**Kick-off: pipe-rail spraying cart with hose reel**

Growers of tall greenhouse crops need a battery cart that runs along the heating pipes between the rows and sprays both sides, so that nobody walks in the mist. We build to order, about 60 a year, one grower at a time. Row lengths differ, and the grower's own mechanic does the repairs with hand tools.

**It must fit**
- Pipes 51 mm in diameter at 425 mm centres, whose ends lie on a level concrete path.
- The grower's stationary pump, with at most 40 bar at the coupling.

**Targets**
- Rows up to 70 m. It turns back within 1 m of a set length and stops if the pipe ends.
- At least 50 m/min on the pipes. Supply 24 V, drive 200 W, four hours per charge.
- 26 l/min at 13 bar at the nozzles, on leaves from 0.4 to 2 m above the path. Payload 6 kg, the liquid in the hose.
- Pressure parts stand 40 bar, or 60 bar where a closing valve can send a surge.
- 1,700 mm high on the path, at most 1.7 m long, 700 mm wide in a row, and 110 kg.
- One person pushes and steers it across the path by a grip 0.8 to 1.0 m up, and can push it out of a row with the power off.
- A snagged stem may pull 100 N along the row at the highest point.
- One latching emergency stop halts both travel and spray.
- Charging gas is vented to EN 62485-3.

The air is warm and wet, crop chemicals settle on everything, and the cart is hosed down.

We are a stainless sheet and tube shop. Welding is by hand in one bay, and hardened moulding or stamping tools are out.

---

## What row and path ask

The cart has two lives: guided and driven on pipes, pushed and steered on concrete. Four cases set the sizes:

- **Return run:** the motor moves the cart and winds the hose.
- **Motor peak:** 20 N m at the front axle.
- **Snag:** 100 N at 1,700 mm.
- **Pressure:** 60 bar up to the shut-off valve, 40 bar after it.

| Choice | Taken | Rejected, and why |
|---|---|---|
| Support | Flanged rollers inboard of separate floor wheels | One wheel for both: a flange deep enough for the pipe would run on the concrete |
| Steering on the path | Castors and loose rear wheels; driven front wheels clear | Driven wheels on the floor: each push turns the worm gear |
| Reel drive | Chain from the travel drive, freewheel, slip clutch | Second motor: the winding radius goes from 118 to 197 mm, so it needs its own speed control |
| Hose | 10 mm bore | 13 mm: 10.6 kg of liquid instead of 6.3 |
| Boom | Strapped to two posts with a stay | Free-standing 20 × 2 tube: 100 N × 1,469 mm / 464 mm³ = 317 MPa, above yield |

## Standing on concrete, riding on pipes

The floor wheels are 180 mm, their tyres 7 mm outside the pipes. The front axle sits 5 mm higher than the rear, so on the path the front tyres hang clear and the drive stays at rest. The front rollers are 100 mm and the rear 90 mm, which cancels that lift. The pipes raise both axles by about 6 mm, the cart rides level, and the castors hang clear.

The castors are of a self-centring kind. Lifted, they spring fore and aft and stay out of the pipes' way.

The rear rollers are not driven and hardly slip, so they measure distance. Six teeth give an edge every 24 mm (π × 90 / 12). Two inductive switches, one over each pipe, notice when the pipes end. One sits 420 mm behind the front axle and serves the way home; on the way out the front rollers would have left the pipe before it noticed. So the other looks 400 mm ahead of them, on a plate under the castor beam. The controller holds the way out to 55 m/min, or 0.92 m/s. In braking the gear's losses help, so the motor's rated torque holds back at least 0.64 × 15 / 0.05 = 192 N, and rolling another 20 N. With its turning masses the cart counts as 2.1 / (0.05 × 0.3) = 140 kg, and the liquid adds 6. That stops in 146 × 0.92² / (2 × 212) = 0.29 m, and 0.05 s for switch and controller add 0.05 m. From 63 m/min on the way home the same sum gives 0.43 m, but the front rollers leave the pipe after 0.42: the controller must hold that run to 55 too.

## One motor, two chains

A 200 W motor at 3,000 rpm gives 0.64 N m. Through a 15:1 worm gearbox at 80 % that is 7.6 N m at 200 rpm, or 63 m/min on 100 mm rollers.

| Return run, at the front axle | N m |
|---|---|
| Reel, 7.8 × 14/30 with chain loss | 3.8 |
| Rolling | 1.0 |
| Starting at 0.3 m/s², with turning masses (estimate) | 2.1 |
| Total | 6.9 |

The front axle carries about 460 N on the pipes. At a friction of 0.4 the polyurethane treads hold 184 N, and rated torque asks 7.5 / 0.05 = 150 N. The 20 N m peak would ask 400 N, so the rollers spin first. The gear shaft takes that peak at about 33 MPa of shear in the 14.5 mm left under its keyway.

On the way out the freewheel lets the hose turn the reel. On the way back 14 and 30 teeth make even the empty drum outrun the cart by a tenth, and the clutch slips away the difference. Springs press two friction rings with 460 N: 2 × 460 × 0.3 × 28.3 mm = 7.8 N m. Less 0.8 N m of drag, the hose is pulled with 36 N on a full reel and 59 N on an empty one.

## Pressure at the far end of 80 m

At 26 l/min the liquid runs at 5.5 m/s in a 10 mm bore, and 80 m of hose costs about 25 bar laid straight. Fittings take some 2 bar more, which leaves 13 bar. Wound on the reel, the hose costs about 1.22 times as much (Ito's formula for coils), and the flow settles near 24 l/min at 11 bar. Seven layers of up to twelve turns, at a mean radius of 157 mm, hold about 82 m.

Liquid leaves the reel through its hollow shaft and a rotary union. A short link hose takes it to the valve and flow switch, which stand outside the cover, so a leak there drips on the ground and not on the wiring. A pipe under the deck feeds the boom. The valve takes 1.5 s to close. That stops the hose's liquid with 1,000 × 80 × 5.5 / 1.5 Pa = 2.9 bar on average; even a peak of four times that keeps the surge within 60 bar.

Eight stations stand 186 mm apart, from 295 to 1,597 mm, with two tips each. The 80° fans stand upright, from about 11° below level to 69° above.

## Holding the boom

Straps at 1,354 mm tie the boom to two 22 mm posts. Above them the snag bends it with 100 × 346 mm / 464 mm³ = 75 MPa. A stay runs from the posts to the rear frame and also carries the control box, near the handle.

## Batteries, gas and wiring

Two 12.8 V, 40 Ah lithium iron phosphate batteries hold 1,024 Wh. At 90 Wh/kg they weigh 11 kg; lead ones weigh 26 kg and would bring the cart to 116 kg, 6 kg too much. The lithium ones cost more and need their own charger. Half the travel is the light outward run, so I estimate 540 Wh in four hours. They lie low, over the rear axle, in a drawer with 480 mm of travel, whose plug parts as it opens.

These cells give off no gas in charging unless one fails. Air still enters round the drawer's front and leaves by a 30 mm vent under the cowl's crest: 7 cm², where the standard would ask 5.6 for lead batteries. Contactor, driver and switches sit in the sealed control box, away from any gas. The brushed motor does share the cowl, but it is sealed to IP65 and stands still while the charger is plugged in. One loom runs down the frame to a plug strip behind a hatch. The stop button opens the circuit of contactor and valve together.

## Materials and processes for sixty a year

| Pieces | Material | Process and what it asks |
|---|---|---|
| Deck, tray, brackets | 304 sheet | Laser and brake; one thickness per piece |
| Rails, posts, stay | 304 tube | Saw and drill |
| Handle, reel hoop | 304 tube | Bend; one radius, 55 mm |
| Boom, feed pipe, reel shaft, boom sockets | 316 | Saw, bend or turn; welds open to the torch |
| Axles | 420 bar | Cut to length, mill keyways |
| Cowl and battery cover, in one | HDPE | Rotational moulding; 1.5° draft, slots for heat growth |
| Control box, chain guard | ASA | Vacuum forming; 3° and 7° draft |
| Reel flanges | 5052 aluminium | Spinning |
| Rear rollers, chain shoes, boom clamps | Acetal | Turn or cut |
| Front rollers | PA6, TPU tread | Turn; tread moulded on |
| Chain pan | PA12 | Print |

Gearmotor, chains, bearing units, castors, wheels, slides, valve, union and nozzles are bought in standard sizes, which the grower's mechanic can find again.

## Build order and access

1. Weld and pickle the chassis; fit castors and axles.
2. Fit gearbox, drive chain, motor, valve, drawer and posts.
3. Lower the cover over the posts; bolt on the upper frame; add rollers and wheels.
4. Build the reel aside, set it in, wind the hose; add clutch, chain and guard.
5. Fit boom, straps and stay, then the control box; plug in the loom through the hatch.

The drive chain is tightened from under the deck with the cover on. The cover itself comes off only after mast and upper frame. Hatch and drawer reach what needs regular care, but a gearbox change with hand tools has yet to be tried.

## Check against the brief

| Target | Verdict |
|---|---|
| Pipes 51 at 425 mm | Met, with 3 mm of play at each flange; a row whose pipe ends lie lower needs a ramp |
| 70 m rows | Met: 80 m of hose |
| Turn within 1 m; stop at pipe end | Turn: to be tested; 1 m in 70 m equals 1.3 mm of roller diameter. Pipe end: met by calculation on the way out, where the front switch sees it 0.40 m ahead of the rollers, and the cart stops in 0.34 m; missed on the way home until that is held to 55 m/min. Stopping distance to be tested |
| 50 m/min, 24 V, 200 W | Met: 63 m/min at rated speed, held to 55 on the way out and to be held to it on the way home |
| Four hours | To be tested; estimate 540 of 1,024 Wh |
| 26 l/min at 13 bar | Missed on a full reel: 24 l/min at 11 bar. A bore of 11 mm would do, but holds 7.6 kg: hose, reel and payload must be worked out again; to be tested |
| Leaves from 0.4 to 2 m | Fans reach; coverage to be tested |
| Payload 6 kg | Met: 6.3 kg |
| 40 and 60 bar | Rated fittings meet it, save the gauge: EN 837 loads a dial to three quarters, so 40 bar need one that reads to 60; the boom plug's rating is to be confirmed, and welds are to be pressure-tested |
| Height 1,700 mm | Met on the path |
| Length 1.7 m, width 700 mm | Met: 1,485 mm, and about 610 mm with castors trailing |
| 110 kg | Not shown yet: about 101 kg as drawn leaves 9 kg for what is missing; lead batteries would make it 116. To be confirmed on the scales with brake and person detectors fitted |
| Grip height, steering | Met: 900 mm; drive lifted on the path |
| Push out of a row | To be tested; the rollers then turn the worm gear, and the reel adds up to 3.8 / 0.05 = 76 N unless its knob is slackened. The worm's share has to be worked out; if it is too much for one person, the drive needs a release |
| 100 N snag | Met: 75 MPa in the boom, where 316 yields at 205, and 17,300 / 232 = 75 MPa in its foot nipple, where even soft brass yields at 124. Tipping takes 460 × 0.586 = 270 N m, and the snag gives 166 |
| Emergency stop | Met by circuit; stopping distance to be tested |
| Charging gas | Met: none in normal charging, and a vent of 7 cm² |
| Wet air, chemicals, hosing down | Not shown: the cowl's plug strip, zinc-plated sprockets and castors and the polycarbonate hood must be tried with jets and crop chemicals, and changed if they fail |

Three more weak spots stay open. The clutch slips all the way home, with about 35 W of heat on a full reel, and its rings wear: their life and their grip when wet are to be tested. There is no bumper: the controller stops when wheel pulses lag. Soft bumpers would be too short: with 184 N of grip, 101 kg need 0.30 m to stop from 63 m/min, and the length limit leaves 215 mm for both ends. So this need is missed: a safety-rated person detector at each end must halt the cart before it touches anyone. Its kind, range and place have to be worked out, and whether it tells people from leaves, hose and mist is to be tested. There is no holding brake either, so the cart belongs on level rows. A spring-applied brake on the motor must hold it when the power is off, with a release lever at the grip so that it can still be pushed out. That is missed too: the brake's torque, the way of the lever's cable through the cowl and a core for the coil in the loom have to be worked out.

The model below has neither the person detectors nor the brake, and must not be released without them.

design.py (build123d, millimetres) builds the pieces and their assembly, and ends with product, the parts list, where each made piece names the folder of its shop programs. Its other words: bodies: what moves as one, the first standing still; joins: how the copies of a body hold; joints: a tree, each at 0 in the pose drawn; stops: copies that meet at the end of a range; couples: gears, screws, belts and cables; rolls: how it runs on the floor; cables: drawn only; order: each copy with the way it comes from, and how far; show: about six seconds of the product at work; along: threaded on before the wire is fixed; yearly: how many are made in a year; spec: the ratings, loads, sizes and flows of such a product; drives: what moves each axis; tools: tool points with their payload; unit: two parts of one bought reducer or screw. Part 1 of 6:

FILE: design.py
import functools
import math

from build123d import *

# Threads: pitch and core drill. G14 and G38 are ISO 228 pipe threads G1/4 and G3/8.
G14, G38 = 13.16, 16.66
THREAD = {4: (0.7, 3.3), 5: (0.8, 4.2), 6: (1, 5), 8: (1.25, 6.8), 10: (1.5, 8.5), 12: (1.75, 10.2), G14: (1.337, 11.8), G38: (1.337, 15.25)}
CLEAR = {4: 4.5, 5: 5.5, 6: 6.6, 8: 9, 10: 11}
WASHER = {4: (4.3, 9, 0.8), 5: (5.3, 10, 1), 6: (6.4, 12, 1.6), 8: (8.4, 16, 1.6), 10: (10.5, 20, 2)}
KEY = {6: (6, 3.5, 2.8), 8: (7, 4, 3.3)}  # DIN 6885 by width: height, depth in the shaft, depth in the hub
KEY_PLAY = 0.06  # hub keyways are D10
SLIP = 0.04  # off the shaft, where a hub or a bearing insert is pushed on
LEAD_IN = 0.5

# Running gear
GAUGE, PIPE_D = 425, 51  # heating pipe rails, between centres; they lie on the path, and their end bend is sunk into it
WHEELBASE = 586
WHEEL_D, WHEEL_W, WHEEL_RIM_D, WHEEL_HUB_W, WHEEL_RIBS = 180, 38, 140, 34, 10
WHEEL_Y = GAUGE / 2 + PIPE_D / 2 + 7  # the tyres hang 7 outside the pipes, and the rollers' flanges have 3 of play
AXLE_D, AXLE_Z = 20, WHEEL_D / 2
FRONT_LIFT = 5  # on the path the cart stands on its castors and loose rear wheels: it steers by hand, and its drive stays at rest
FRONT_Z = AXLE_Z + FRONT_LIFT
SLEEVE_D, WHEEL_PLAY = 25, 0.2  # the rear wheels' plain bearings
AXLE_HALF = WHEEL_Y + WHEEL_HUB_W
END_THREAD, END_WASHER, HUB_CAP_H, HUB_CAP_T = 20, (8.4, 32, 2.5), 11, 0.6
ROLLER_D, ROLLER_FLANGE_D, ROLLER_FLANGE_T, ROLLER_CONE, ROLLER_W = 100, 130, 8, 6, 67
# The rear rollers are smaller by twice the front axle's lift, so the pipes raise both axles by 6: the cart rides level, and its castors hang clear
IDLER_D, IDLER_FLANGE_D = ROLLER_D - 2 * FRONT_LIFT, ROLLER_FLANGE_D - 2 * FRONT_LIFT
ROLLER_Y = WHEEL_Y - ROLLER_W
TREAD_T, TREAD_DRAFT, TREAD_EDGE_R = 6, 1, 1.5  # polyurethane on the driven rollers
WHEEL_KEY_L, ROLLER_KEY_L, HUB_KEY_L = 80, 50, 18
BLOCK_H, BLOCK_BOLTS, BLOCK_BASE, INSERT_OUT = 33.3, 95, 14, 18  # pillow block UCP204
SPACER_D, SPACER_WALL = 25, 2
CASTOR_D, CASTOR_W, CASTOR_TRAIL, CASTOR_GUARD, CASTOR_HEADING = 100, 28, 42, 13, 185
CASTOR_Y = GAUGE / 2 + PIPE_D / 2 + 18 + CASTOR_W / 2  # their tyres hang 18 outside the pipes
CASTOR_SHIM = (10.5, 30, 2.5)  # is changed to set the castors' height

# Chassis
PAD_L, PAD_W, PAD_H = 124, 35, 20
RAIL, RAIL_WALL, RAIL_Y, RAIL_FRONT, RAIL_REAR = 30, 2, 70, -205, 792
RAIL_UNDER = AXLE_Z + BLOCK_H + PAD_H
RAIL_Z = RAIL_UNDER + RAIL / 2
DECK_T, DECK_HALF, DECK_REAR, DECK_LIP, DECK_LIP_FROM, DECK_LIP_TO = 3, 120, 760, 18, 45, 750
DECK_Z = RAIL_UNDER + RAIL + DECK_T
NOSE_X, NOSE_R, RIM_D, RIM_END = -185, 88, 10, -118
BEAM_X, BEAM_L, BEAM_W, BEAM_H, BEAM_WALL = -194, 2 * CASTOR_Y + 30, 40, 20, 2
STUB_D, STUB_L, STUB_HOLE = 20, 69, 20.2
VEE_D, VEE_HALF, VEE_BEND, VEE_TAIL, VEE_TILT = 10, 118, 15, 55, 7
SOCKET_D, SOCKET_H, SOCKET_FLOOR, SOCKET_SCREW_Z = 36, 70, 10, 50
BOSS_D, BOSS_H, BOSS_PROUD, BOSS_BORE, FEED_DROP = 28, 35, 3, 31, 24
FEED_D, FEED_WALL, FEED_SHORT, FEED_BEND, FEED_KNEE_X, PORT_THREAD = 12, 1, 9, 30, 100, 12
VALVE_X, VALVE_Y, VALVE_BRACKET_W = 330, 182, 44  # a leak runs to the ground here, and the valve's coil swings past the cover as it is screwed in
SENSOR_HOLE, SENSOR_HOLE_D, CLIPS_X, CLIP_Y, VALVE_CLIP_X, CLIP_DROP = (143, 38), 20, (290, 440), -130, 252, 19
FEELER_X, FEELER_W, FEELER_T, FEELER_DROP, FEELER_RUN, FEELER_SENSOR_X = 500, 30, 5, 35, 24, 420
FEELER_D, FEELER_L, FEELER_PAD_D, FEELER_GAP = 30, 74, 48, 12  # the rail sensor's face is 12 over the pipe on the floor wheels, and 18 on the rollers
FRONT_FEELER_X, FRONT_HOLE, FRONT_HOLE_D, FRONT_CLIP, FRONT_CLIPS_X = -400, (161, 22), 10, (-235, 50), (-90, 90)  # a second one looks 400 ahead of the front rollers; the cart stops in 340
COUNT_R, COUNT_D, COUNT_ROOT_D, COUNT_T, COUNT_TEETH, COUNT_TOOTH_W = 28, 68, 40, 3, 6, 10  # it hangs higher than the pipes' crowns
COUNT_BRACKET_Y, COUNT_BRACKET_W, M8_HOLE = -14, 20, 8.5

# Chain drives: ISO 083 roller chain
PITCH, CHAIN_ROLLER, CHAIN_PLATE, CHAIN_INSIDE, CHAIN_OUTSIDE, TOOTH_W = 12.7, 7.75, 10.3, 4.88, 11, 4
SMALL_TEETH, REEL_TEETH = 14, 30  # the empty drum outruns the cart by a tenth
REEL_RUN, SLOPE = 633.7, 41
DRIVE_LINKS, DRIVE_SLACK = 40, 2  # the centres lie 1 short of taut, twice what a build strays; a shoe takes up the slack
DRIVE_RUN = ((DRIVE_LINKS - SMALL_TEETH) * PITCH - DRIVE_SLACK) / 2
GEAR_Z, GEAR_PHASE = FRONT_Z + DRIVE_RUN, DRIVE_SLACK / 2 / PITCH * 360 / SMALL_TEETH
DRIVE_CHAIN_Y, SPROCKET_L = -41, 24
GEAR_RATIO, GEAR_Y, GEAR_BORE, GEAR_W, GEAR_SLEEVE, GEAR_PCD, WORM_X = 15, 6, 18, 71, 78, 75, 40  # size 040 worm gearbox
GEAR_SPIGOT_D, GEAR_SPIGOT_H, GEAR_PLATE_T, GEAR_PLATE_W = 60, 2.5, 5, 90
OUTRIGGER_Y, OUTRIGGER_W, OUTRIGGER_BOLTS, OUTRIGGER_BASE = -71, 56, 71, 8  # flange unit UFL004
GEAR_KEY_L = 50
PAN_WALL, PAN_T, PAN_HALF, PAN_NEAR, PAN_FAR, PAN_FLAP, PAN_SLOT, PAN_NARROW, PAN_TAB, PAN_SCREW_X = 2.5, 4, 39, -55, -13, 16, 24, 6, 24, 53  # round the front axle's sprocket
PAN_DRAIN_D, PAN_DRAIN_Y = 5, 10  # at the pan's lowest line, under the sprocket's hub and beside the chain
SLIDER_Y, SLIDER_H, SLIDER_T, SLIDER_SHOE_H, SLIDER_TRAVEL, SLIDER_SET = -56, 46, 3, 27, 22, 12  # carries the drive chain's shoe, and is set 12 in on a new chain
SLIDER_FOOT, SLIDER_FOOT_W, SLIDER_SCREW_X, SLIDER_SCREW_Y = (88, 132), 28, (99, 121), -39
SHIELD_T, SHIELD_GAP, SHIELD_OVER = 2, 1.5, 13

# Cover and chain guard
SEAL_T, SEAL_FREE, SEAL_W = 4, 6, 24  # foam, squeezed by a third
COVER_FRONT, COVER_REAR, COVER_HALF = -125, 757, 118
COVER_NOSE_R, COVER_TAIL_R, COVER_EDGE_R, COVER_FOOT_R, COVER_KNEE_R, COVER_DRAFT = 75, 20, 12, 6, 25, 1.5
COWL_H, COVER_H, COWL_TOP_X, COWL_SLOPE = 552, 196, -12, 60
COVER_WALL, COVER_LIP, COVER_SCREW_X, COVER_SCREW_Y, RIVET_NUT_D = 4, 27, (80, 640), 107, 7
COVER_GROWTH = 6  # the rear screws slide so far in the deck, from a cold cover to a hot one
COVER_Z = DECK_Z + SEAL_T
SHAFT_SLOT_W, COVER_SLOT_DEPTH, BEARING_NOTCH_W, BEARING_NOTCH_Y = 26, 16, 66, 105
SLOT_TAB_W, SLOT_TAB_H, SLOT_TAB_T, SLOT_TAB_FOOT, SLOT_TAB_AT = SHAFT_SLOT_W - 2, 66, 3, (-13.5, 10), (0, -102)
LOOM_SLOT, LOOM_SLOT_AT, LOOM_SLOT_TILT, LOOM_SLIT, LOOM_SLIT_AT = (68, 30), (218, 334), 26, (38, 15), (7, 1)
HATCH_FRONT, HATCH_HIGH, HATCH_BELOW, HATCH_OVER_HOOP, HATCH_R = -25, 420, 66, 24, 12  # in the far wall
HATCH_LAP, HATCH_T, RIVET_FLANGE = 20, 1.5, 1
POST_HOLE = 28
VENT_DOWN, VENT_Y, VENT_THREAD, VENT_HOLE, VENT_BORE = 48, 45, 40, 40.5, 30  # under the cowl's crest: 7 cm2, where EN 62485-3 would ask 5.6 for lead batteries
GUARD_Y, GUARD_R, GUARD_FOOT_R, GUARD_DEPTH, GUARD_DRAFT, GUARD_EDGE_R, GUARD_WALL, GUARD_HOLE = 146, 88, 52, 50, 7, 10, 2.2, 32
GUARD_POSTS, GUARD_SPACER_D, GUARD_BACK_T, GUARD_BACK_HOLES, GUARD_PLAY = (150, 450), 10, 2, (28, 40), 0.2
GUARD_TABS, GUARD_TAB_L, GUARD_TAB_H, GUARD_SCREW_H = (110, 540), 36, 26, 16
SHOE_AT, SHOE_L, SHOE_W, SHOE_T, SHOE_R, SHOE_SPAN, SHOE_THREAD, SHOE_TRAVEL = 330, 50, 25, 12, 60, 20, 15, 60

# Upper frame
TUBE_D, TUBE_WALL, TUBE_BEND, FRAME_Y = 22, 1.5, 55, 132
FOOT_L = 24
HANDLE_Z, HANDLE_X, HANDLE_WALL, HOOP_FROM, HOOP_TO = 900, 1050, 2, 15, 1006
UPRIGHT_X, CROSS_ROD_D, CROSS_ROD_AT = 774, 10, 302
COPE_D, COPE_EAR, WEEP_D, WEEP_Z = TUBE_D + 0.2, 4, 4, 15  # the uprights' fish-mouth, whose ears end 4 under the handle's axis; their vent and drain
REEL_BLOCK_H, REEL_BLOCK_BOLTS, REEL_BLOCK_BASE, SEAT_L, SEAT_W, SEAT_T = 32, 90, 10, 112, 20, 10  # pillow block UP005
HOOP_N = -(REEL_BLOCK_H + SEAT_T + TUBE_D / 2)  # square to the slope, from the line of the reel chain
HANDLE_N = HOOP_N - TUBE_D
LUG_T, LUG_W, GUARD_LUG_T = 4, 24, 6
LOOM_D, LOOM_TIES_AT, BAND_W, BAND_T = 13, (340, 520, 800), 4.6, 0.3
LOOM_N = HANDLE_N - (TUBE_D + LOOM_D) / 2
DRAG_AT, DRAG_N, M12_HOLE = REEL_RUN - 80, -15, 12.5
DRAG_PAD_D, DRAG_PAD_T, DRAG_PAD_EDGE, DRAG_SOCKET_D, DRAG_SOCKET_L = 24, 10, 0.5, 8.2, 5  # the reel's brake pad, on the plunger's 8 mm pin
GUIDE_Z, GUIDE_OFFSET, GUIDE_D, GUIDE_WALL, GUIDE_AXLE_D, GUIDE_THREAD, BUSH_L, BUSH_COLLAR = (470, 387), 26, 25, 1.5, 14, 16, 20, 4
CHARGER_Z, CHARGER_W, CHARGER_H, CHARGER_DEPTH, CHARGER_PLATE_T, CHARGER_SCREWS = 670, 220, 190, 50, 2, (160, 210)
CLEAT_Y, CLEATS_Z, CHARGER_CABLE_D = -122, (585, 705), 10  # two clips hold the black cable beside the near upright

# Reel
FLANGE_D, FLANGE_T, FLANGE_Y, FLANGE_BEND = 536, 2, 84, 5
FLANGE_LINE = [(0, 1), (121, 1), (129, 8), (212, 8), (223, 18), (FLANGE_D / 2 - 2, 20), (FLANGE_D / 2 - 1, 30)]
DRUM_D, DRUM_T, DRUM_SLOT, SPANNER_SLOT, SPANNER_ANGLE = 222, 2, (80, 50), (44, 70), -26
SADDLE_ANGLE, SADDLE_SPAN, SADDLE_W, SADDLE_T, SADDLE_GRIP, TRIM_T, TRIM_DEPTH = -120, 34, 12, 1.5, 0.6, 1, 5
TIE_D, TIE_COUNT, TIE_THREAD, REEL_ANGLE = 12, 6, 16, 45
TIE_R = DRUM_D / 2 - DRUM_T - TIE_D / 2 - 0.2
HUB_D, HUB_FLANGE_D, HUB_FLANGE_T, HUB_L, HUB_PILOT, HUB_PCD, HUB_NOSE_D, HUB_NOSE_L = 44, 84, 10, 34, 40, 64, 35, 3
REEL_SHAFT_D, REEL_BORE, REEL_FAR, REEL_KEY_L, OUTLET_Y = 25, 12, 152, 28, 40
OUTLET_D, OUTLET_PLAY, OUTLET_BORE, OUTLET_SINK, OUTLET_TOP, OUTLET_ANGLE = 14, 0.1, 7, 3.5, 45, -12
CLUTCH_Y, CLUTCH_BORE, CLUTCH_D, CLUTCH_SLEEVE, CLUTCH_FLANGE, LINING_T, PRESSURE_T, SPRINGS_H = 150, 20, 70, 35, 7, 3, 8, 5.45
CLUTCH_BUSH_D, LINING_WEAR = 40, 1.5
LINING_BORE = CLUTCH_BUSH_D + 0.4  # linings and sprocket all ride on the bush, so the linings wear over their whole face
REEL_CHAIN_Y = CLUTCH_Y + CLUTCH_FLANGE + LINING_T + TOOTH_W / 2
PRESSURE_Y = REEL_CHAIN_Y + TOOTH_W / 2 + LINING_T
KNOB_Y = PRESSURE_Y + PRESSURE_T + SPRINGS_H
KNOB_D, KNOB_L, KNOB_SEAT, REEL_NEAR = 60, 33, 24, 211
HOSE_D, HOSE_BORE, HOSE_TURNS, HOSE_LAYERS = 15, 10, 12, 7
HOSE_R = DRUM_D / 2 + HOSE_D / 2 + (HOSE_LAYERS - 1) * 13

# Mast and boom
POST_X, POST_Y, POST_TOP = -57, 65, 1570
ROD_X, ROD_TOP = -404, 1480
ROD_FOOT_STUB, ROD_FOOT_COLLAR, ROD_FOOT_SPIGOT = 16, 3, 30
STRAP_T, STRAP_W, ROD_STRAP_Z, BOOM_STRAP_Z, U_BOLT_SPAN, STRAP_KNEE, STRAP_TAIL = 2, 22, 1324, 1354, 28, 32, 25
ROD_BOLT_X, ROD_CLIP_W, ROD_CLIP_T = ROD_X + 28, 15, 1.5
CLAMP_L, CLAMP_H, CLAMP_T, CLAMP_BOLTS = 54, 18, 12, 38
STAY_D, STAY_SLOPE, STAY_EYE = 20, 28.5, -32
BRIDGE_T, BRIDGE_H, BRIDGE_BACK = 3, 28, POST_X + 34
BOOM_X, BOOM_D, BOOM_WALL, BOOM_PORT, HEIGHT = -235, 20, 2, 8, 1700
NIPPLE_L, PLUG_H, BOOM_SOCKET_D, BOOM_SOCKET_L, BOOM_SOCKET_SEAT = 26, 18, 26, 26, 8
BOOM_Z = DECK_Z + BOSS_PROUD + NIPPLE_L
COLLAR_D, COLLAR_H, COLLAR_OFFSET = 44, 22, 4.5
COLLAR_FLAT, STUD_L, GAUGE_STUD_L = 24, 12, 13  # G1/4 ports to ISO 1179-1, with 14 of thread under a flat 20 wide; the gauge's stud to EN 837
NOZZLE_Z = [295 + 186 * k for k in range(8)]
GAUGE_Z, GAUGE_HEADING = 1138, 195
END_NOZZLE_Z = HEIGHT - PLUG_H - BOOM_SOCKET_L - COLLAR_H / 2  # right under the top socket, which leaves the torch 26 down to the next collar
NOZZLE_REACH, NOZZLE_HALF, NOZZLE_SPLAY, NOZZLE_RISE = 43, 9, 40, 50
BOOM_PORTS = [*((z, 0) for z in NOZZLE_Z), (GAUGE_Z, GAUGE_HEADING), (END_NOZZLE_Z, 180)]

# Control box
BOX_AT, BOX_L, BOX_W, BOX_H, BOX_SEAM, BOX_R, BOX_EDGE_R, BOX_DRAFT, BOX_WALL = -242, 262, 265, 112, 58, 14, 7, 3, 2.5
SEAM_GAP, SEAM_FREE, SEAM_LEG, SEAM_DEPTH, SEAM_GRIP = 6, 9, 2, 5, 0.2  # a sponge seal, squeezed by a third, with two legs that grip the tub's rim
TUB_H, LID_H = BOX_SEAM - SEAM_GAP / 2, BOX_H - BOX_SEAM - SEAM_GAP / 2
BAR_L, BAR_W, BAR_T, BAR_SEAT_D, BAR_SEAT_DEPTH, FLOOR_WASHER = 250, 25, 8, 14, 2.35, (6.2, 12, 3)
BOX_BOLTS, PILLAR_FLATS, PILLAR_STUD = (224, 222), 10, 14  # in the corners, where the lid is stiff
BOX_PLATE_T, BOX_PLATE_INSET = 2, 10
BOX_FLOOR = BOX_WALL + BOX_PLATE_T
PILLAR_L = BOX_H - BOX_WALL - BOX_FLOOR
PANEL_HOLE, GLAND_HOLE, BREATHER_HOLE = 22.3, 20.3, 12.2  # IEC 60947-5-1 controls; M20 glands; M12 breather
DISPLAY_SIZE, DISPLAY_PLUG, DISPLAY_X, DISPLAY_SCREWS, KEYS_X, KEYS_Y = (40, 84, 13), 12, -30, 98, 40, (-66, -22, 22, 66)
BEACON_AT, BUZZER_AT, BREATHER_AT, GLANDS_AT = (88, 25), (-88, 25), (60, 24), ((-88, 24), (-54, 24))
STOP_AT, STOP_HOLE, SWITCH_AT = (85, 80), 58, (0, 30)  # the stop button stands up through the hood, and is struck from above
BEACON_BACK, BUZZER_BACK, SWITCH_BACK, KEY_BACK = 16, 45, 50, 35  # behind the flanges, with terminals
HOOD_T, HOOD_BEND, HOOD_PIVOT, HOOD_FRONT, HOOD_REAR, HOOD_TOP, HOOD_LIP, HOOD_HALF, HOOD_OPEN = 2, 4, (-110, 72), 28, 274, 62, 24, 135.5, 60
CLINCH_HOLE, WELL_NUT_D, GASKET_T, GASKET_FREE, BUFFER_AT, BUFFER_SINK = 5.4, 9.6, 1.55, 2, (110, 36), 0.3
BOARD_L, BOARD_W, BOARD_T, BOARD_R, BOARD_AT, BOARD_HOLES, STANDOFF_H = 120, 80, 1.6, 3, (35, 80), (110, 70), 10
DRIVER, CONTACTOR, FUSE_BOX, STRIP, EAR, EAR_T = (84, 70, 36), (44, 50, 40), (44, 22, 25), (84, 18, 30), 7, 4
BOX_STRIP, BOX_STRIP_X = (122, 18, 30), 50  # 16 ways at 7.62
BOX_UNITS = {"driver": ((-62, 62), 90, DRIVER), "contactor": ((-5, -90), 0, CONTACTOR), "fuses": ((-5, -35), 0, FUSE_BOX), "strip": ((BOX_STRIP_X, -45), 90, BOX_STRIP)}
STRIP_POST_AT, STRIP_POST_W, STRIP_POST_T, STRIP_POST_H, STRIP_H = (128, 30), 30, 3, 270, 210  # the loom's plugs face the hatch

# Battery drawer
BATTERY_L, BATTERY_W, BATTERY_H, BATTERY_STEP, BATTERY_POSTS, BATTERY_X = 197, 165, 170, (45, 12), (150, -62), 534
TERMINAL_H, TERMINAL_THREAD, CABLE_LUG_T, CABLE_LUG_L = BATTERY_H - 9, 12, 1, 22
TRAY_T, TRAY_HALF, TRAY_LIFT, TRAY_WALL, TRAY_INNER, TRAY_FLAP = 2, 86, 3, 45, 304, 97
TRAY_Z = DECK_Z + TRAY_LIFT
HOLD_W, HOLD_FOOT, HOLD_PAD, HOLD_PAD_FREE = 30, 20, 4, 6
HOLD_HALF = BATTERY_L + HOLD_PAD + TRAY_T / 2
SLIDE_X, SLIDE_L, SLIDE_W, SLIDE_H, SLIDE_WEB, SLIDE_RUN, SLIDE_RISE = 298, 450, 12.7, 37, 2, 240, 27  # each of two stages runs so far
SLIDE_LUGS_X, SLIDE_LUG_L, SLIDE_LUG_H, SLIDE_LUG_T, SLIDE_SCREW_SPAN, TRAY_SCREW_X = (330, 708), 50, 46, 3, 32, (326, 739)
DOCK, DOCK_H, DOCK_GAP, DOCK_PLATE, MAIN_FUSE, MAIN_FUSE_AT = (40, 24, 20), 75, 1, (70, 90, 3), (36, 22, 18), (-60, 62)
DOOR_W, DOOR_H, DOOR_LAP, DOOR_DEPTH, DOOR_CUTTER, DOOR_RUN = 200, 182, 7, 32, 125, 92  # the batteries slide out at the back
DOOR_GAP = 5  # the drawer's front stands off the cover, which may grow; the gap is the low air inlet
BOW_SPAN, BOW_D, BOW_OUT, BOW_H, LOCK_AT, LOCK_NUT_H = 96, 10, 30, 68, (746, 36), 6.5

UP, DOWN = (Align.CENTER, Align.CENTER, Align.MIN), (Align.CENTER, Align.CENTER, Align.MAX)
NEAR, FAR, UNDER = Rot(90, 0, 0), Rot(-90, 0, 0), Rot(180, 0, 0)  # turn a piece's z toward -y, +y, -z
SIDES = ((-1, NEAR), (1, FAR))
RAMP = Pos(0, 0, GEAR_Z) * Rot(0, -SLOPE, 0)  # x runs up the reel chain
REEL = Pos((RAMP * Pos(REEL_RUN, 0, 0)).position)
DESK = Pos((RAMP * Pos(HOOP_TO, 0, HOOP_N)).position) * Rot(0, STAY_SLOPE, 0)  # x runs down the stay
BOX = DESK * Pos(BOX_AT, 0, STAY_D / 2 + BAR_T)
VEE = Pos(BEAM_X - BEAM_W / 2 - VEE_D / 2, 0, RAIL_UNDER - 6) * Rot(0, VEE_TILT, 0)


def sin(angle):
    return math.sin(math.radians(angle))


def cos(angle):
    return math.cos(math.radians(angle))


def tan(angle):
    return math.tan(math.radians(angle))


def pitch_radius(teeth):
    return PITCH / 2 / sin(180 / teeth)


def spot(frame, x=0, y=0, z=0):
    return tuple((frame * Pos(x, y, z)).position)


def way(frame, x=0, y=0, z=1):
    return tuple(Vector(spot(frame, x, y, z)) - frame.position)


HANDLE_FOOT = (RAIL_Z - GEAR_Z - HANDLE_N * cos(SLOPE)) / sin(SLOPE)
HANDLE_KNEE = (HANDLE_Z - GEAR_Z - HANDLE_N * cos(SLOPE)) / sin(SLOPE)
PIVOT_X = spot(RAMP, HANDLE_FOOT, 0, HANDLE_N)[0]
COPE_Z = (UPRIGHT_X - PIVOT_X) * tan(SLOPE) - FOOT_L / 2  # from an upright's foot to the handle's axis
UPRIGHT_L = COPE_Z - COPE_EAR / cos(SLOPE)
VEE_REACH = (VEE.position.X - ROD_X) / cos(VEE_TILT)
ROD_FOOT_Z = spot(VEE, -VEE_REACH)[2] + VEE_D / 2 + VEE_BEND * sin(VEE_TILT)
ROD_Z = ROD_FOOT_Z + ROD_FOOT_COLLAR
POST_Z = DECK_Z + SOCKET_FLOOR
BOOM_TUBE_Z = BOOM_Z + BOOM_SOCKET_L - BOOM_SOCKET_SEAT
BOOM_L = HEIGHT - PLUG_H - BOOM_SOCKET_L + BOOM_SOCKET_SEAT - BOOM_TUBE_Z
SPACER_L = ROLLER_Y - RAIL_Y - INSERT_OUT
STAY_L = (DESK.position.X - BRIDGE_BACK) / cos(STAY_SLOPE) + STAY_EYE - FOOT_L / 2
GUIDE_HALF = FRAME_Y - LUG_T / 2
GUIDE_L = 2 * (GUIDE_HALF - BUSH_COLLAR - 0.5)
GUARD_SPACER_L = GUARD_Y - GUARD_BACK_T - FRAME_Y - GUARD_LUG_T / 2
GUARD_LUG_L = -HOOP_N - TUBE_D / 2
GEAR_SHOULDER, GEAR_FAR = GEAR_Y - GEAR_SLEEVE / 2, GEAR_Y + GEAR_SLEEVE / 2 - 1
FREEWHEEL_W = 22
FREEWHEEL_Y = REEL_CHAIN_Y - FREEWHEEL_W / 2
GEAR_NEAR = FREEWHEEL_Y + FREEWHEEL_W - 1
GEAR_SPROCKET_Y = DRIVE_CHAIN_Y - SPROCKET_L / 2 + TOOTH_W / 2
AXLE_HUB_Y = DRIVE_CHAIN_Y + SPROCKET_L / 2 - TOOTH_W / 2
ROLLER_KEY_Y = WHEEL_Y - WHEEL_PLAY - ROLLER_KEY_L / 2  # on the rear axle, the wheel's sleeve keeps the shorter key in place
WHEEL_KEY_Y = ROLLER_KEY_Y + (WHEEL_KEY_L - ROLLER_KEY_L) / 2
# Keyways: middle along the shaft, length, width, shaft diameter
AXLE_KEYWAYS = [(-WHEEL_KEY_Y, WHEEL_KEY_L, 6, AXLE_D), (AXLE_HUB_Y, HUB_KEY_L, 6, AXLE_D), (WHEEL_KEY_Y, WHEEL_KEY_L, 6, AXLE_D)]
GEAR_KEYWAYS = [(-REEL_CHAIN_Y, HUB_KEY_L - 2, 6, GEAR_BORE), (GEAR_SPROCKET_Y, HUB_KEY_L, 6, AXLE_D), (GEAR_Y, GEAR_KEY_L, 6, GEAR_BORE)]
HUB_MID = FLANGE_Y + FLANGE_T + HUB_L / 2
CLUTCH_END = PRESSURE_Y + PRESSURE_T - LINING_WEAR
REEL_KEYWAYS = [(-CLUTCH_END + HUB_KEY_L / 2 + 0.8, HUB_KEY_L, 6, CLUTCH_BORE), (-HUB_MID, REEL_KEY_L, 8, REEL_SHAFT_D), (HUB_MID, REEL_KEY_L, 8, REEL_SHAFT_D)]


# ---------------------------------------------------------------- Features that many pieces share

def bent_strip(mid_line, thickness, radius, plane=Plane.XZ):
    """The section of a sheet that is bent along mid_line, with that inside radius."""
    mid = [Vector(p) for p in mid_line]
    runs = [(b - a).normalized() for a, b in zip(mid, mid[1:])]
    lefts = [Vector(-r.Y, r.X) for r in runs]
    mitres = [lefts[0], *((p + q) / (1 + p.dot(q)) for p, q in zip(lefts, lefts[1:])), lefts[-1]]
    left, right = ([p + m * side * thickness / 2 for p, m in zip(mid, mitres)] for side in (1, -1))
    with BuildSketch(plane) as section:
        Polygon(*right, *left[::-1], align=None)
        for k in range(1, len(mid) - 1):
            inside, outside = (left, right) if runs[k - 1].cross(runs[k]).Z > 0 else (right, left)
            fillet(section.vertices().sort_by_distance(inside[k])[0], radius)
            fillet(section.vertices().sort_by_distance(outside[k])[0], radius + thickness)
    return section.sketch


def half_section(*points):
    """A turned outline by radius and height."""
    with BuildSketch(Plane.XZ) as section:
        Polygon(*points, align=None)
    return section.sketch


def hexagon(flats, z=0):
    with BuildSketch(Plane.XY.offset(z)) as section:
        RegularPolygon(flats / 2, 6, major_radius=False)
    return section.sketch


def drilled(d, depth, z=0):
    """Half of a blind hole from z down, with the drill's point."""
    return half_section((0, z), (0, z - depth - d / 2 / tan(59)), (d / 2, z - depth), (d / 2, z))


def core_depth(size, depth):
    return depth + round(3 * THREAD[size][0] + 0.5)


@functools.cache
def tapped(size, depth):
    """A tapped blind hole from z = 0 down, with its core hole and the drill's point."""
    with BuildPart() as hole:
        revolve(drilled(THREAD[size][1], core_depth(size, depth)), Axis.Z)
        Cylinder(size / 2, depth, align=DOWN)
    return hole.part


def key_seat(middle, length, width, shaft):
    """The floor of a keyway in a shaft along z; it looks toward +x."""
    with BuildSketch(Plane.YZ.offset(shaft / 2 - KEY[width][1])) as seat:
        with Locations((0, middle)):
            SlotOverall(length, width, rotation=90)
    return seat.sketch


def keyed_bore(bore, width=6, play=0):
    with BuildSketch() as section:
        Circle((bore + play) / 2)
        Rectangle(bore / 2 + KEY[width][2], width + KEY_PLAY + play, align=(Align.MIN, Align.CENTER))
    return section.sketch


def round_tube(d, wall, length):
    with BuildPart() as tube:
        Cylinder(d / 2, length, align=UP)
        Hole(d / 2 - wall)
    return tube.part


def bent_tube(corners, d, wall, radius):
    with BuildPart() as tube:
        with BuildLine() as path:
            FilletPolyline(*corners, radius=radius)
        with BuildSketch(Plane(corners[0], z_dir=Vector(corners[1]) - Vector(corners[0]))):
            Circle(d / 2)
            if wall:
                Circle(d / 2 - wall, mode=Mode.SUBTRACT)
        sweep(path=path.wire())
    return tube.part


def tapped_bar(d, length, size, depth, both=True):
    with BuildPart() as bar:
        Cylinder(d / 2, length, align=UP)
        chamfer(bar.edges().filter_by(GeomType.CIRCLE), LEAD_IN)
        with Locations(Pos(0, 0, length), *[UNDER] * both):
            add(tapped(size, depth), mode=Mode.SUBTRACT)
    return bar.part


def lug(reach, hole, thickness=LUG_T, width=LUG_W):
    """A tab with a round end; its hole is at the origin and its root at y = -reach."""
    with BuildPart() as tab:
        with BuildSketch():
            Circle(width / 2)
            Rectangle(width, reach, align=(Align.CENTER, Align.MAX))
        extrude(amount=thickness)
        if hole:
            Hole(hole / 2)
    return tab.part


def ear_holes(size):
    return [(side * (size[0] / 2 + EAR), 0) for side in (-1, 1)]


def eared_unit(size, ribs=0):
    with BuildPart() as unit:
        Box(*size, align=UP)
        Box(size[0] + 4 * EAR - 2, min(size[1], 24), EAR_T, align=UP)
        with Locations(*ear_holes(size)):
            Hole(CLEAR[4] / 2)
        if ribs:
            with Locations((0, 0, size[2])):
                with GridLocations(size[0] / (ribs + 1), 0, ribs, 1):
                    Box(3, size[1] - 8, 6, mode=Mode.SUBTRACT)
    return unit.part


def standing_plate(width, height, thickness, holes=(), d=0):
    """Is welded on its edge, which lies on the x axis."""
    with BuildPart() as plate:
        with BuildSketch() as outline:
            Rectangle(width, height, align=(Align.CENTER, Align.MIN))
            fillet(outline.vertices().group_by(Axis.Y)[-1], 5)
        extrude(amount=thickness)
        if holes:
            with Locations(*holes):
                Hole(d / 2)
    return plate.part


# ---------------------------------------------------------------- Chassis

def cover_plan(inset):
    with BuildSketch() as plan:
        with Locations((COVER_FRONT + inset, 0)):
            Rectangle(COVER_REAR - COVER_FRONT - 2 * inset, 2 * (COVER_HALF - inset), align=(Align.MIN, Align.CENTER))
        fillet(plan.vertices().group_by(Axis.X)[-1], max(COVER_TAIL_R - inset, 10))
        fillet(plan.vertices().group_by(Axis.X)[0], COVER_NOSE_R - inset)
    return plan.sketch


COVER_SCREWS = [(x, side * COVER_SCREW_Y) for x in COVER_SCREW_X for side in (-1, 1)]


def make_deck():
    edge = DECK_HALF + 1.5 * DECK_T
    with BuildPart() as deck:
        with BuildSketch() as plan:
            with Locations((COVER_FRONT - 2, 0)):
                Rectangle(DECK_REAR - COVER_FRONT + 2, 2 * DECK_HALF, align=(Align.MIN, Align.CENTER))
            fillet(plan.vertices().group_by(Axis.X)[0], COVER_NOSE_R + 2)
            fillet(plan.vertices().group_by(Axis.X)[-1], 5)
            with Locations((NOSE_X, 0)):
                Circle(NOSE_R)
                Rectangle(-NOSE_X, 2 * NOSE_R, align=(Align.MIN, Align.CENTER))
        extrude(amount=DECK_T)
        lips = [(-edge, DECK_T - DECK_LIP), (-edge, DECK_T / 2), (edge, DECK_T / 2), (edge, DECK_T - DECK_LIP)]
        extrude(bent_strip(lips, DECK_T, DECK_T, Plane.YZ.offset(DECK_LIP_FROM)), DECK_LIP_TO - DECK_LIP_FROM, dir=(1, 0, 0))
        with BuildSketch():
            with Locations((0, DRIVE_CHAIN_Y)):
                RectangleRounded(2 * PAN_HALF - 2, 20, 5)  # way for the drive chain
            with Locations((BOOM_X, 0)):
                Circle(BOSS_D / 2 + 0.2)
            with Locations(SENSOR_HOLE):
                Circle(SENSOR_HOLE_D / 2)
            with Locations(FRONT_HOLE):
                Circle(FRONT_HOLE_D / 2)
            with Locations(*COVER_SCREWS[:2], SLOT_TAB_AT):
                Circle(CLEAR[5] / 2)
            with Locations(*COVER_SCREWS[2:]):
                SlotCenterToCenter(COVER_GROWTH, CLEAR[5])
            with Locations(*[(side * PAN_SCREW_X, PAN_Y) for side in (-1, 1)]):
                Circle(CLEAR[6] / 2)
            with Locations(((sum(SLIDER_SCREW_X) - SLIDER_TRAVEL) / 2, SLIDER_SCREW_Y)):
                SlotCenterToCenter(SLIDER_SCREW_X[1] - SLIDER_SCREW_X[0] + SLIDER_TRAVEL, CLEAR[6])
            with Locations(LOCK_AT):
                Circle(CLEAR[8] / 2)
        extrude(amount=DECK_T, mode=Mode.SUBTRACT)
    return deck.part


def box_tube(w, h, wall, start, end):
    with BuildPart() as tube:
        with BuildSketch(Plane.YZ.offset(start)):
            RectangleRounded(w, h, 2 * wall)
            RectangleRounded(w - 2 * wall, h - 2 * wall, wall, mode=Mode.SUBTRACT)
        extrude(amount=end - start)
    return tube.part


def make_rail():
    with BuildPart() as rail:
        add(box_tube(RAIL, RAIL, RAIL_WALL, RAIL_FRONT, RAIL_REAR))
        with Locations(*[Pos(x, 0, 0) * NEAR for x in (PIVOT_X, UPRIGHT_X)]):
            Hole(STUB_HOLE / 2)
    return rail.part


def make_castor_beam():
    with BuildPart() as beam:
        add(box_tube(BEAM_W, BEAM_H, BEAM_WALL, -BEAM_L / 2, BEAM_L / 2))
        with GridLocations(2 * CASTOR_Y, 0, 2, 1):
            Cylinder(CLEAR[10] / 2, BEAM_H, align=DOWN, mode=Mode.SUBTRACT)
    return beam.part


def tapped_pad(length, width, height, span, size):
    with BuildPart() as pad:
        Box(length, width, height, align=UP)
        with GridLocations(span, 0, 2, 1):
            Hole(size / 2)
    return pad.part


def make_bearing_pad():
    return tapped_pad(PAD_L, PAD_W, PAD_H, BLOCK_BOLTS, 10)


def make_front_pad():
    return tapped_pad(PAD_L, PAD_W, PAD_H - FRONT_LIFT, BLOCK_BOLTS, 10)


def make_frame_stub():
    return tapped_bar(STUB_D, STUB_L, 8, END_THREAD, both=False)


def make_nose_rim():
    r, legs = NOSE_R + RIM_D / 2, RIM_END - NOSE_X
    with BuildPart() as rim:
        with BuildLine() as path:
            Line((legs, -r), (0, -r))
            ThreePointArc((0, -r), (-r, 0), (0, r))
            Line((0, r), (legs, r))
        with BuildSketch(Plane((legs, -r, 0), z_dir=(-1, 0, 0))):
            Circle(RIM_D / 2)
        sweep(path=path.wire())
    return rim.part


def vee_corners():
    half_angle = math.atan2(VEE_HALF, VEE_REACH) - math.asin(VEE_BEND / math.hypot(VEE_HALF, VEE_REACH))
    tip = -VEE_HALF / math.tan(half_angle)
    return [(0, VEE_TAIL - VEE_HALF, 0), (0, -VEE_HALF, 0), (tip, 0, 0), (0, VEE_HALF, 0), (0, VEE_HALF - VEE_TAIL, 0)]


def make_rod_bracket():
    return bent_tube(vee_corners(), VEE_D, 0, VEE_BEND)


ROD_STUB_D, ROD_COLLAR_D, ROD_SPIGOT_D = 2 * VEE_BEND - VEE_D - 1.4, 2 * VEE_BEND, TUBE_D - 2 * TUBE_WALL - 0.4


def make_rod_foot():
    with BuildPart() as foot:
        Cylinder(ROD_STUB_D / 2, ROD_FOOT_STUB, align=DOWN)
        Cylinder(ROD_COLLAR_D / 2, ROD_FOOT_COLLAR, align=UP)
        Cylinder(ROD_SPIGOT_D / 2, ROD_FOOT_COLLAR + ROD_FOOT_SPIGOT, align=UP)
        ends = foot.edges().filter_by(GeomType.CIRCLE).sort_by(Axis.Z)
        chamfer([ends[0], ends[-1]], 1)
    return foot.part


SOCKET_BORE, SOCKET_DRAIN = TUBE_D + 0.3, 8


def make_post_socket():
    with BuildPart() as socket:
        Cylinder(SOCKET_D / 2, SOCKET_H, align=UP)
        with Locations((0, 0, SOCKET_H)):
            CounterBoreHole(SOCKET_DRAIN / 2, SOCKET_BORE / 2, SOCKET_H - SOCKET_FLOOR)
        chamfer(socket.edges().filter_by(GeomType.CIRCLE).group_by(Axis.Z)[-1], LEAD_IN)
        with Locations(Pos(0, 0, SOCKET_SCREW_Z) * Rot(0, 90, 0)):
            Cylinder(3, SOCKET_D, align=UP, mode=Mode.SUBTRACT)  # M6 set screw
    return socket.part


def make_deck_boss():
    with BuildPart() as boss:
        Cylinder(BOSS_D / 2, BOSS_H, align=DOWN)
        chamfer(boss.edges().filter_by(GeomType.CIRCLE), LEAD_IN)
        Cylinder(THREAD[G38][1] / 2, BOSS_BORE, align=DOWN, mode=Mode.SUBTRACT)
        Cylinder(G38 / 2, PORT_THREAD, align=DOWN, mode=Mode.SUBTRACT)
        with Locations(Pos(0, 0, -FEED_DROP) * Rot(0, 90, 0)):
            Cylinder(FEED_D / 2 + 0.1, BOSS_D, align=UP, mode=Mode.SUBTRACT)
    return boss.part


VALVE_Z = RAIL_UNDER + BOSS_PROUD


def feed_corners():
    """From the valve under the far rail, and up between the rails to the boom's foot."""
    low, high = VALVE_Z - FEED_DROP, DECK_Z + BOSS_PROUD - FEED_DROP
    return [(VALVE_X, VALVE_Y - FEED_SHORT, low), (VALVE_X, 0, low), (FEED_KNEE_X, 0, high), (BOOM_X + FEED_SHORT, 0, high)]


def make_feed_pipe():
    return bent_tube(feed_corners(), FEED_D, FEED_WALL, FEED_BEND)


def make_valve_bracket():
    return lug(VALVE_Y - RAIL_Y + RAIL / 2, BOSS_D + 0.4, FEELER_T, VALVE_BRACKET_W)


STRIP_POST_HOLES = [(STRIP_POST_W / 2, 0, STRIP_H + dz) for dz, _ in ear_holes(STRIP)]


def make_strip_post():
    w, t = STRIP_POST_W, STRIP_POST_T
    with BuildPart() as post:
        with BuildSketch():
            Polygon((0, 0), (w, 0), (w, t), (t, t), (t, w), (0, w), align=None)
        extrude(amount=STRIP_POST_H)
        with Locations(*[Pos(*at) * NEAR for at in STRIP_POST_HOLES]):
            Hole(CLEAR[4] / 2)
    return post.part


def drive_plate(width, top, hole, bolts, size):
    """Stands on the deck; the gear shaft is at the origin. Both plates are welded on a dummy shaft."""
    with BuildPart() as plate:
        with BuildSketch() as outline:
            with Locations((0, top)):
                Rectangle(width, top + GEAR_Z - DECK_Z, align=(Align.CENTER, Align.MAX))
            fillet(outline.vertices().group_by(Axis.Y)[-1], 10)
            Circle(hole / 2, mode=Mode.SUBTRACT)
            with Locations(*bolts):
                Circle(CLEAR[size] / 2, mode=Mode.SUBTRACT)
        extrude(amount=GEAR_PLATE_T)
    return plate.part


GEAR_BOLTS = [(GEAR_PCD / 2 * cos(a), GEAR_PCD / 2 * sin(a)) for a in (45, 135, 225, 315)]
OUTRIGGER_HOLES = [(0, side * OUTRIGGER_BOLTS / 2) for side in (-1, 1)]


def make_gearbox_plate():
    return drive_plate(GEAR_PLATE_W, 45, GEAR_SPIGOT_D + 0.2, GEAR_BOLTS, 6)


def make_bearing_plate():
    return drive_plate(OUTRIGGER_W, 54, 34, OUTRIGGER_HOLES, 8)


PAN_Y, PAN_TOP = (PAN_NEAR + PAN_FAR) / 2, DECK_Z - DECK_T - FRONT_Z


def make_chain_pan():
    """Hangs under the deck round the sprocket; the axle is at the origin. The pillow block shuts it on one side, the shield on the other."""
    half = (PAN_FAR - PAN_NEAR) / 2
    with BuildPart() as pan:
        for inset, mode in ((0, Mode.ADD), (PAN_WALL, Mode.SUBTRACT)):
            with BuildSketch(Plane.XZ):
                Circle(PAN_HALF - inset)
                Rectangle(2 * (PAN_HALF - inset), PAN_TOP, align=(Align.CENTER, Align.MIN))
            extrude(amount=half - inset, both=True, mode=mode)
        with Locations(*[(0, side * half, PAN_FLAP) for side in (-1, 1)]):
            Box(2 * PAN_HALF, 2 * PAN_NARROW, PAN_TOP, align=UP, mode=Mode.SUBTRACT)
        with BuildSketch(Plane.XZ):
            with Locations((0, PAN_SLOT)):
                SlotCenterToCenter(2 * PAN_SLOT, PAN_SLOT, rotation=90)
        extrude(amount=half, both=True, mode=Mode.SUBTRACT)
        with Locations(*[(side * (PAN_HALF + PAN_TAB / 2), 0, PAN_TOP) for side in (-1, 1)]):
            Box(PAN_TAB, 2 * (half - PAN_NARROW), PAN_T, align=DOWN)
        with GridLocations(2 * PAN_SCREW_X, 0, 2, 1):
            Hole(CLEAR[6] / 2)
        with Locations((0, PAN_DRAIN_Y, 0)):
            Cylinder(PAN_DRAIN_D / 2, PAN_HALF, align=DOWN, mode=Mode.SUBTRACT)
    return pan.part


def make_chain_shield():
    with BuildPart() as shield:
        with BuildSketch() as outline:
            Rectangle(2 * PAN_HALF, PAN_TOP - SHIELD_OVER, align=(Align.CENTER, Align.MIN))
            fillet(outline.vertices().group_by(Axis.Y)[0], 3)
        extrude(amount=SHIELD_T)
    return shield.part


DRIVE_SHOE = Pos(pitch_radius(SMALL_TEETH) + CHAIN_PLATE / 2, SLIDER_Y, SLIDER_SHOE_H) * FAR * Rot(0, 0, -90)  # on the slider; drawn right back, it lets the chain be joined


def make_shoe_slider():
    """Its screws are slackened under the deck, and it pushes a shoe against the drive chain, which takes up its slack and 6 mm of wear."""
    t, (heel, toe), front = SLIDER_T, SLIDER_FOOT, spot(DRIVE_SHOE)[0] - 2
    with BuildPart() as slider:
        line = [(SLIDER_Y - t / 2, SLIDER_H), (SLIDER_Y - t / 2, t / 2), (SLIDER_Y + SLIDER_FOOT_W, t / 2)]
        extrude(bent_strip(line, t, t, Plane.YZ.offset(heel)), toe - heel, dir=(1, 0, 0))
        with BuildSketch(Plane.XZ.offset(-SLIDER_Y)) as arm:
            with Locations((front, SLIDER_H)):
                Rectangle(heel - front, SLIDER_H - 3 * t, align=(Align.MIN, Align.MAX))
            fillet(arm.vertices().group_by(Axis.X)[0], t)
        extrude(amount=t)
        with Locations(*[DRIVE_SHOE * Pos(*at) for at in SHOE_HOLES]):
            Hole(CLEAR[5] / 2, 2 * t)
        with Locations(*[(x, SLIDER_SCREW_Y, t) for x in SLIDER_SCREW_X]):
            Hole(CLEAR[6] / 2, 2 * t)
    return slider.part


def make_slot_tab():
    """Fills the cover's slot under the gear shaft, and presses the seal there; its screw is at the origin."""
    t, (heel, toe) = SLOT_TAB_T, SLOT_TAB_FOOT
    with BuildPart() as tab:
        extrude(bent_strip([(heel, SLOT_TAB_H), (heel, t / 2), (toe, t / 2)], t, t, Plane.YZ), SLOT_TAB_W / 2, both=True)
        Hole(CLEAR[5] / 2)
    return tab.part


def make_counter_bracket():
    return lug(DECK_Z - DECK_T - AXLE_Z - COUNT_R, M8_HOLE, FEELER_T, COUNT_BRACKET_W)


def make_front_feeler():
    """Lies under the castor beam, over the castor's swing, and carries the front rail sensor."""
    return lug(BEAM_X + BEAM_W / 2 - FRONT_FEELER_X, FEELER_D + 0.5, FEELER_T, FEELER_PAD_D)


def make_feeler_bracket():
    arm, half = GAUGE / 2, FEELER_W / 2
    knee, toe, mid = -half - 8, FEELER_SENSOR_X - FEELER_X, -FEELER_T / 2
    line = [(half, mid), (knee, mid), (knee - FEELER_RUN, mid - FEELER_DROP), (toe, mid - FEELER_DROP)]
    with BuildPart() as bracket:
        extrude(bent_strip(line, FEELER_T, FEELER_T, Plane.XZ.offset(arm)), half, both=True)
        with Locations((0, RAIL / 2 - RAIL_Y, 0)):
            Box(FEELER_W, arm - RAIL_Y + RAIL / 2, FEELER_T, align=(Align.CENTER, Align.MAX, Align.MAX))
        with Locations((toe, -arm, -FEELER_DROP)):
            Cylinder(FEELER_PAD_D / 2, FEELER_T, align=DOWN)
            Hole(FEELER_D / 2 + 0.25)  # M30 rail sensor
    return bracket.part


# ---------------------------------------------------------------- Axles and drive

def make_axle():
    with BuildPart() as axle:
        Cylinder((AXLE_D - SLIP) / 2, 2 * AXLE_HALF)
        chamfer(axle.edges().filter_by(GeomType.CIRCLE), 1)
        with Locations(Pos(0, 0, AXLE_HALF), Pos(0, 0, -AXLE_HALF) * UNDER):
            add(tapped(8, END_THREAD), mode=Mode.SUBTRACT)
        for keyway in AXLE_KEYWAYS:
            extrude(key_seat(*keyway), AXLE_D / 2, mode=Mode.SUBTRACT)
    return axle.part


TREAD_Z, TREAD_SEAT_D = ROLLER_FLANGE_T + ROLLER_CONE, ROLLER_D - 2 * TREAD_T


def roller_section(d, flange_d, seat):
    flange, r = flange_d / 2, seat / 2
    step = [(r, TREAD_Z), (r, ROLLER_W)] if seat < d else [(r, ROLLER_W - 1), (r - 1, ROLLER_W)]
    return half_section((0, 0), (flange - 1, 0), (flange, 1), (flange, ROLLER_FLANGE_T), (d / 2, TREAD_Z), *step, (0, ROLLER_W))

def flanged_roller(d, flange_d, seat):
    """The tread runs on the pipe's crown, and the flange inside it keeps the gauge."""
    with BuildPart() as roller:
        revolve(roller_section(d, flange_d, seat), Axis.Z)
        extrude(keyed_bore(AXLE_D), ROLLER_W, mode=Mode.SUBTRACT)
    return roller.part


def make_rail_roller():
    return flanged_roller(IDLER_D, IDLER_FLANGE_D, IDLER_D)


def make_drive_roller():
    return flanged_roller(ROLLER_D, ROLLER_FLANGE_D, TREAD_SEAT_D)


def make_roller_tread():
    """Moulded on its roller. Under 460 N the pair grips a wet pipe with 180 N (friction 0.4), where the rated torque asks 150; its taper steers the axle to the middle."""
    r, seat = ROLLER_D / 2, TREAD_SEAT_D / 2
    with BuildPart() as tread:
        with BuildSketch(Plane.XZ) as section:
            Polygon((seat, TREAD_Z), (r, TREAD_Z), (r - (ROLLER_W - TREAD_Z) * tan(TREAD_DRAFT), ROLLER_W), (seat, ROLLER_W), align=None)
            fillet(section.vertices().sort_by_distance((r, ROLLER_W, 0))[0], TREAD_EDGE_R)
        revolve(axis=Axis.Z)
    return tread.part


def make_axle_spacer():
    return round_tube(SPACER_D, SPACER_WALL, SPACER_L)


COUNT_HUB_D, COUNT_PILOT, HUB_SCREW_Z = 38, 32, 14


def make_pulse_disc():
    """Ferritic, with teeth of 10 and gaps of 19 under the 8 mm face of its switch (IEC 60947-5-2 asks 8 and 16); an edge passes each 24 mm of rail."""
    with BuildPart() as disc:
        with BuildSketch():
            Circle(COUNT_ROOT_D / 2)
            with PolarLocations(0, COUNT_TEETH):
                Rectangle(COUNT_D, COUNT_TOOTH_W, align=(Align.MIN, Align.CENTER))
            Circle(COUNT_D / 2, mode=Mode.INTERSECT)
            Circle(COUNT_PILOT / 2 + 0.15, mode=Mode.SUBTRACT)
        extrude(amount=COUNT_T)
    return disc.part


def make_pulse_hub():
    with BuildPart() as hub:
        Cylinder(COUNT_PILOT / 2, COUNT_T, align=UP)
        with Locations((0, 0, COUNT_T)):
            Cylinder(COUNT_HUB_D / 2, SPROCKET_L - COUNT_T, align=UP)
        extrude(keyed_bore(AXLE_D), SPROCKET_L, mode=Mode.SUBTRACT)
        with Locations(Pos(0, 0, HUB_SCREW_Z) * Rot(0, -90, 0)):
            Cylinder(3, COUNT_HUB_D, align=UP, mode=Mode.SUBTRACT)  # M6 set screw
    return hub.part


def make_gear_shaft():
    seat, body = (GEAR_BORE - SLIP) / 2, (AXLE_D - SLIP) / 2
    with BuildPart() as shaft:
        revolve(half_section((0, -GEAR_NEAR), (seat - 1, -GEAR_NEAR), (seat, 1 - GEAR_NEAR), (seat, -FREEWHEEL_Y), (body, -FREEWHEEL_Y),
                             (body, GEAR_SHOULDER), (seat, GEAR_SHOULDER), (seat, GEAR_FAR - 1), (seat - 1, GEAR_FAR), (0, GEAR_FAR)), Axis.Z)
        with Locations(Pos(0, 0, GEAR_FAR), Pos(0, 0, -GEAR_NEAR) * UNDER):
            add(tapped(6, TIE_THREAD), mode=Mode.SUBTRACT)
        for keyway in GEAR_KEYWAYS:
            extrude(key_seat(*keyway), AXLE_D / 2, mode=Mode.SUBTRACT)
    return shaft.part


def sprocket_outline(teeth, phase=0):
    """ISO 606 teeth: a seat for the roller and flanks that clear its swing; a gap lies at phase."""
    r, seat, tip = pitch_radius(teeth), CHAIN_ROLLER / 2 + 0.04, pitch_radius(teeth) + 3.2
    lip = Vector(r - seat * cos(62), seat * sin(62))
    crest = Vector(tip * cos(180 / teeth - 45 / teeth), tip * sin(180 / teeth - 45 / teeth))
    with BuildSketch() as wheel:
        with BuildLine():
            for k in range(teeth):
                a, b, c, d, e = (Vector(p).rotate(Axis.Z, phase + 360 * k / teeth) for p in ((crest.X, -crest.Y), (lip.X, -lip.Y), (r - seat, 0), lip, crest))
                Line(a, b)
                ThreePointArc(b, c, d)
                Polyline(d, e, a.rotate(Axis.Z, 360 / teeth))
        make_face()
    return wheel.sketch


def chain_pins(low_teeth, high_teeth, run):
    """Pin centres of a closed chain from a sprocket at the origin to one at (run, 0), and the angle of a pin on each."""
    low, high = pitch_radius(low_teeth), pitch_radius(high_teeth)
    lean = math.degrees(math.asin((high - low) / run))
    wraps = (180 - 2 * lean) / 360 * low_teeth, (180 + 2 * lean) / 360 * high_teeth
    links = round(sum(wraps) + 2 * run * cos(lean) / PITCH)
    free = (links - sum(wraps)) / 2
    on_low = lambda t: Vector(low, 0).rotate(Axis.Z, 90 + lean + 360 * t / low_teeth)
    on_high = lambda t: Vector(run, 0) + Vector(high, 0).rotate(Axis.Z, -90 - lean + 360 * t / high_teeth)
    pins = []
    for k in range(links):
        if k <= wraps[0]:
            pins.append(on_low(k))
        elif (t := k - wraps[0]) <= free:
            pins.append(on_low(wraps[0]) + (on_high(0) - on_low(wraps[0])) * t / free)
        elif (t := t - free) <= wraps[1]:
            pins.append(on_high(t))
        else:
            pins.append(on_high(wraps[1]) + (on_low(0) - on_high(wraps[1])) * (t - wraps[1]) / free)
    return pins, 90 + lean, -90 - lean - 360 * ((wraps[0] + free) % 1) / high_teeth
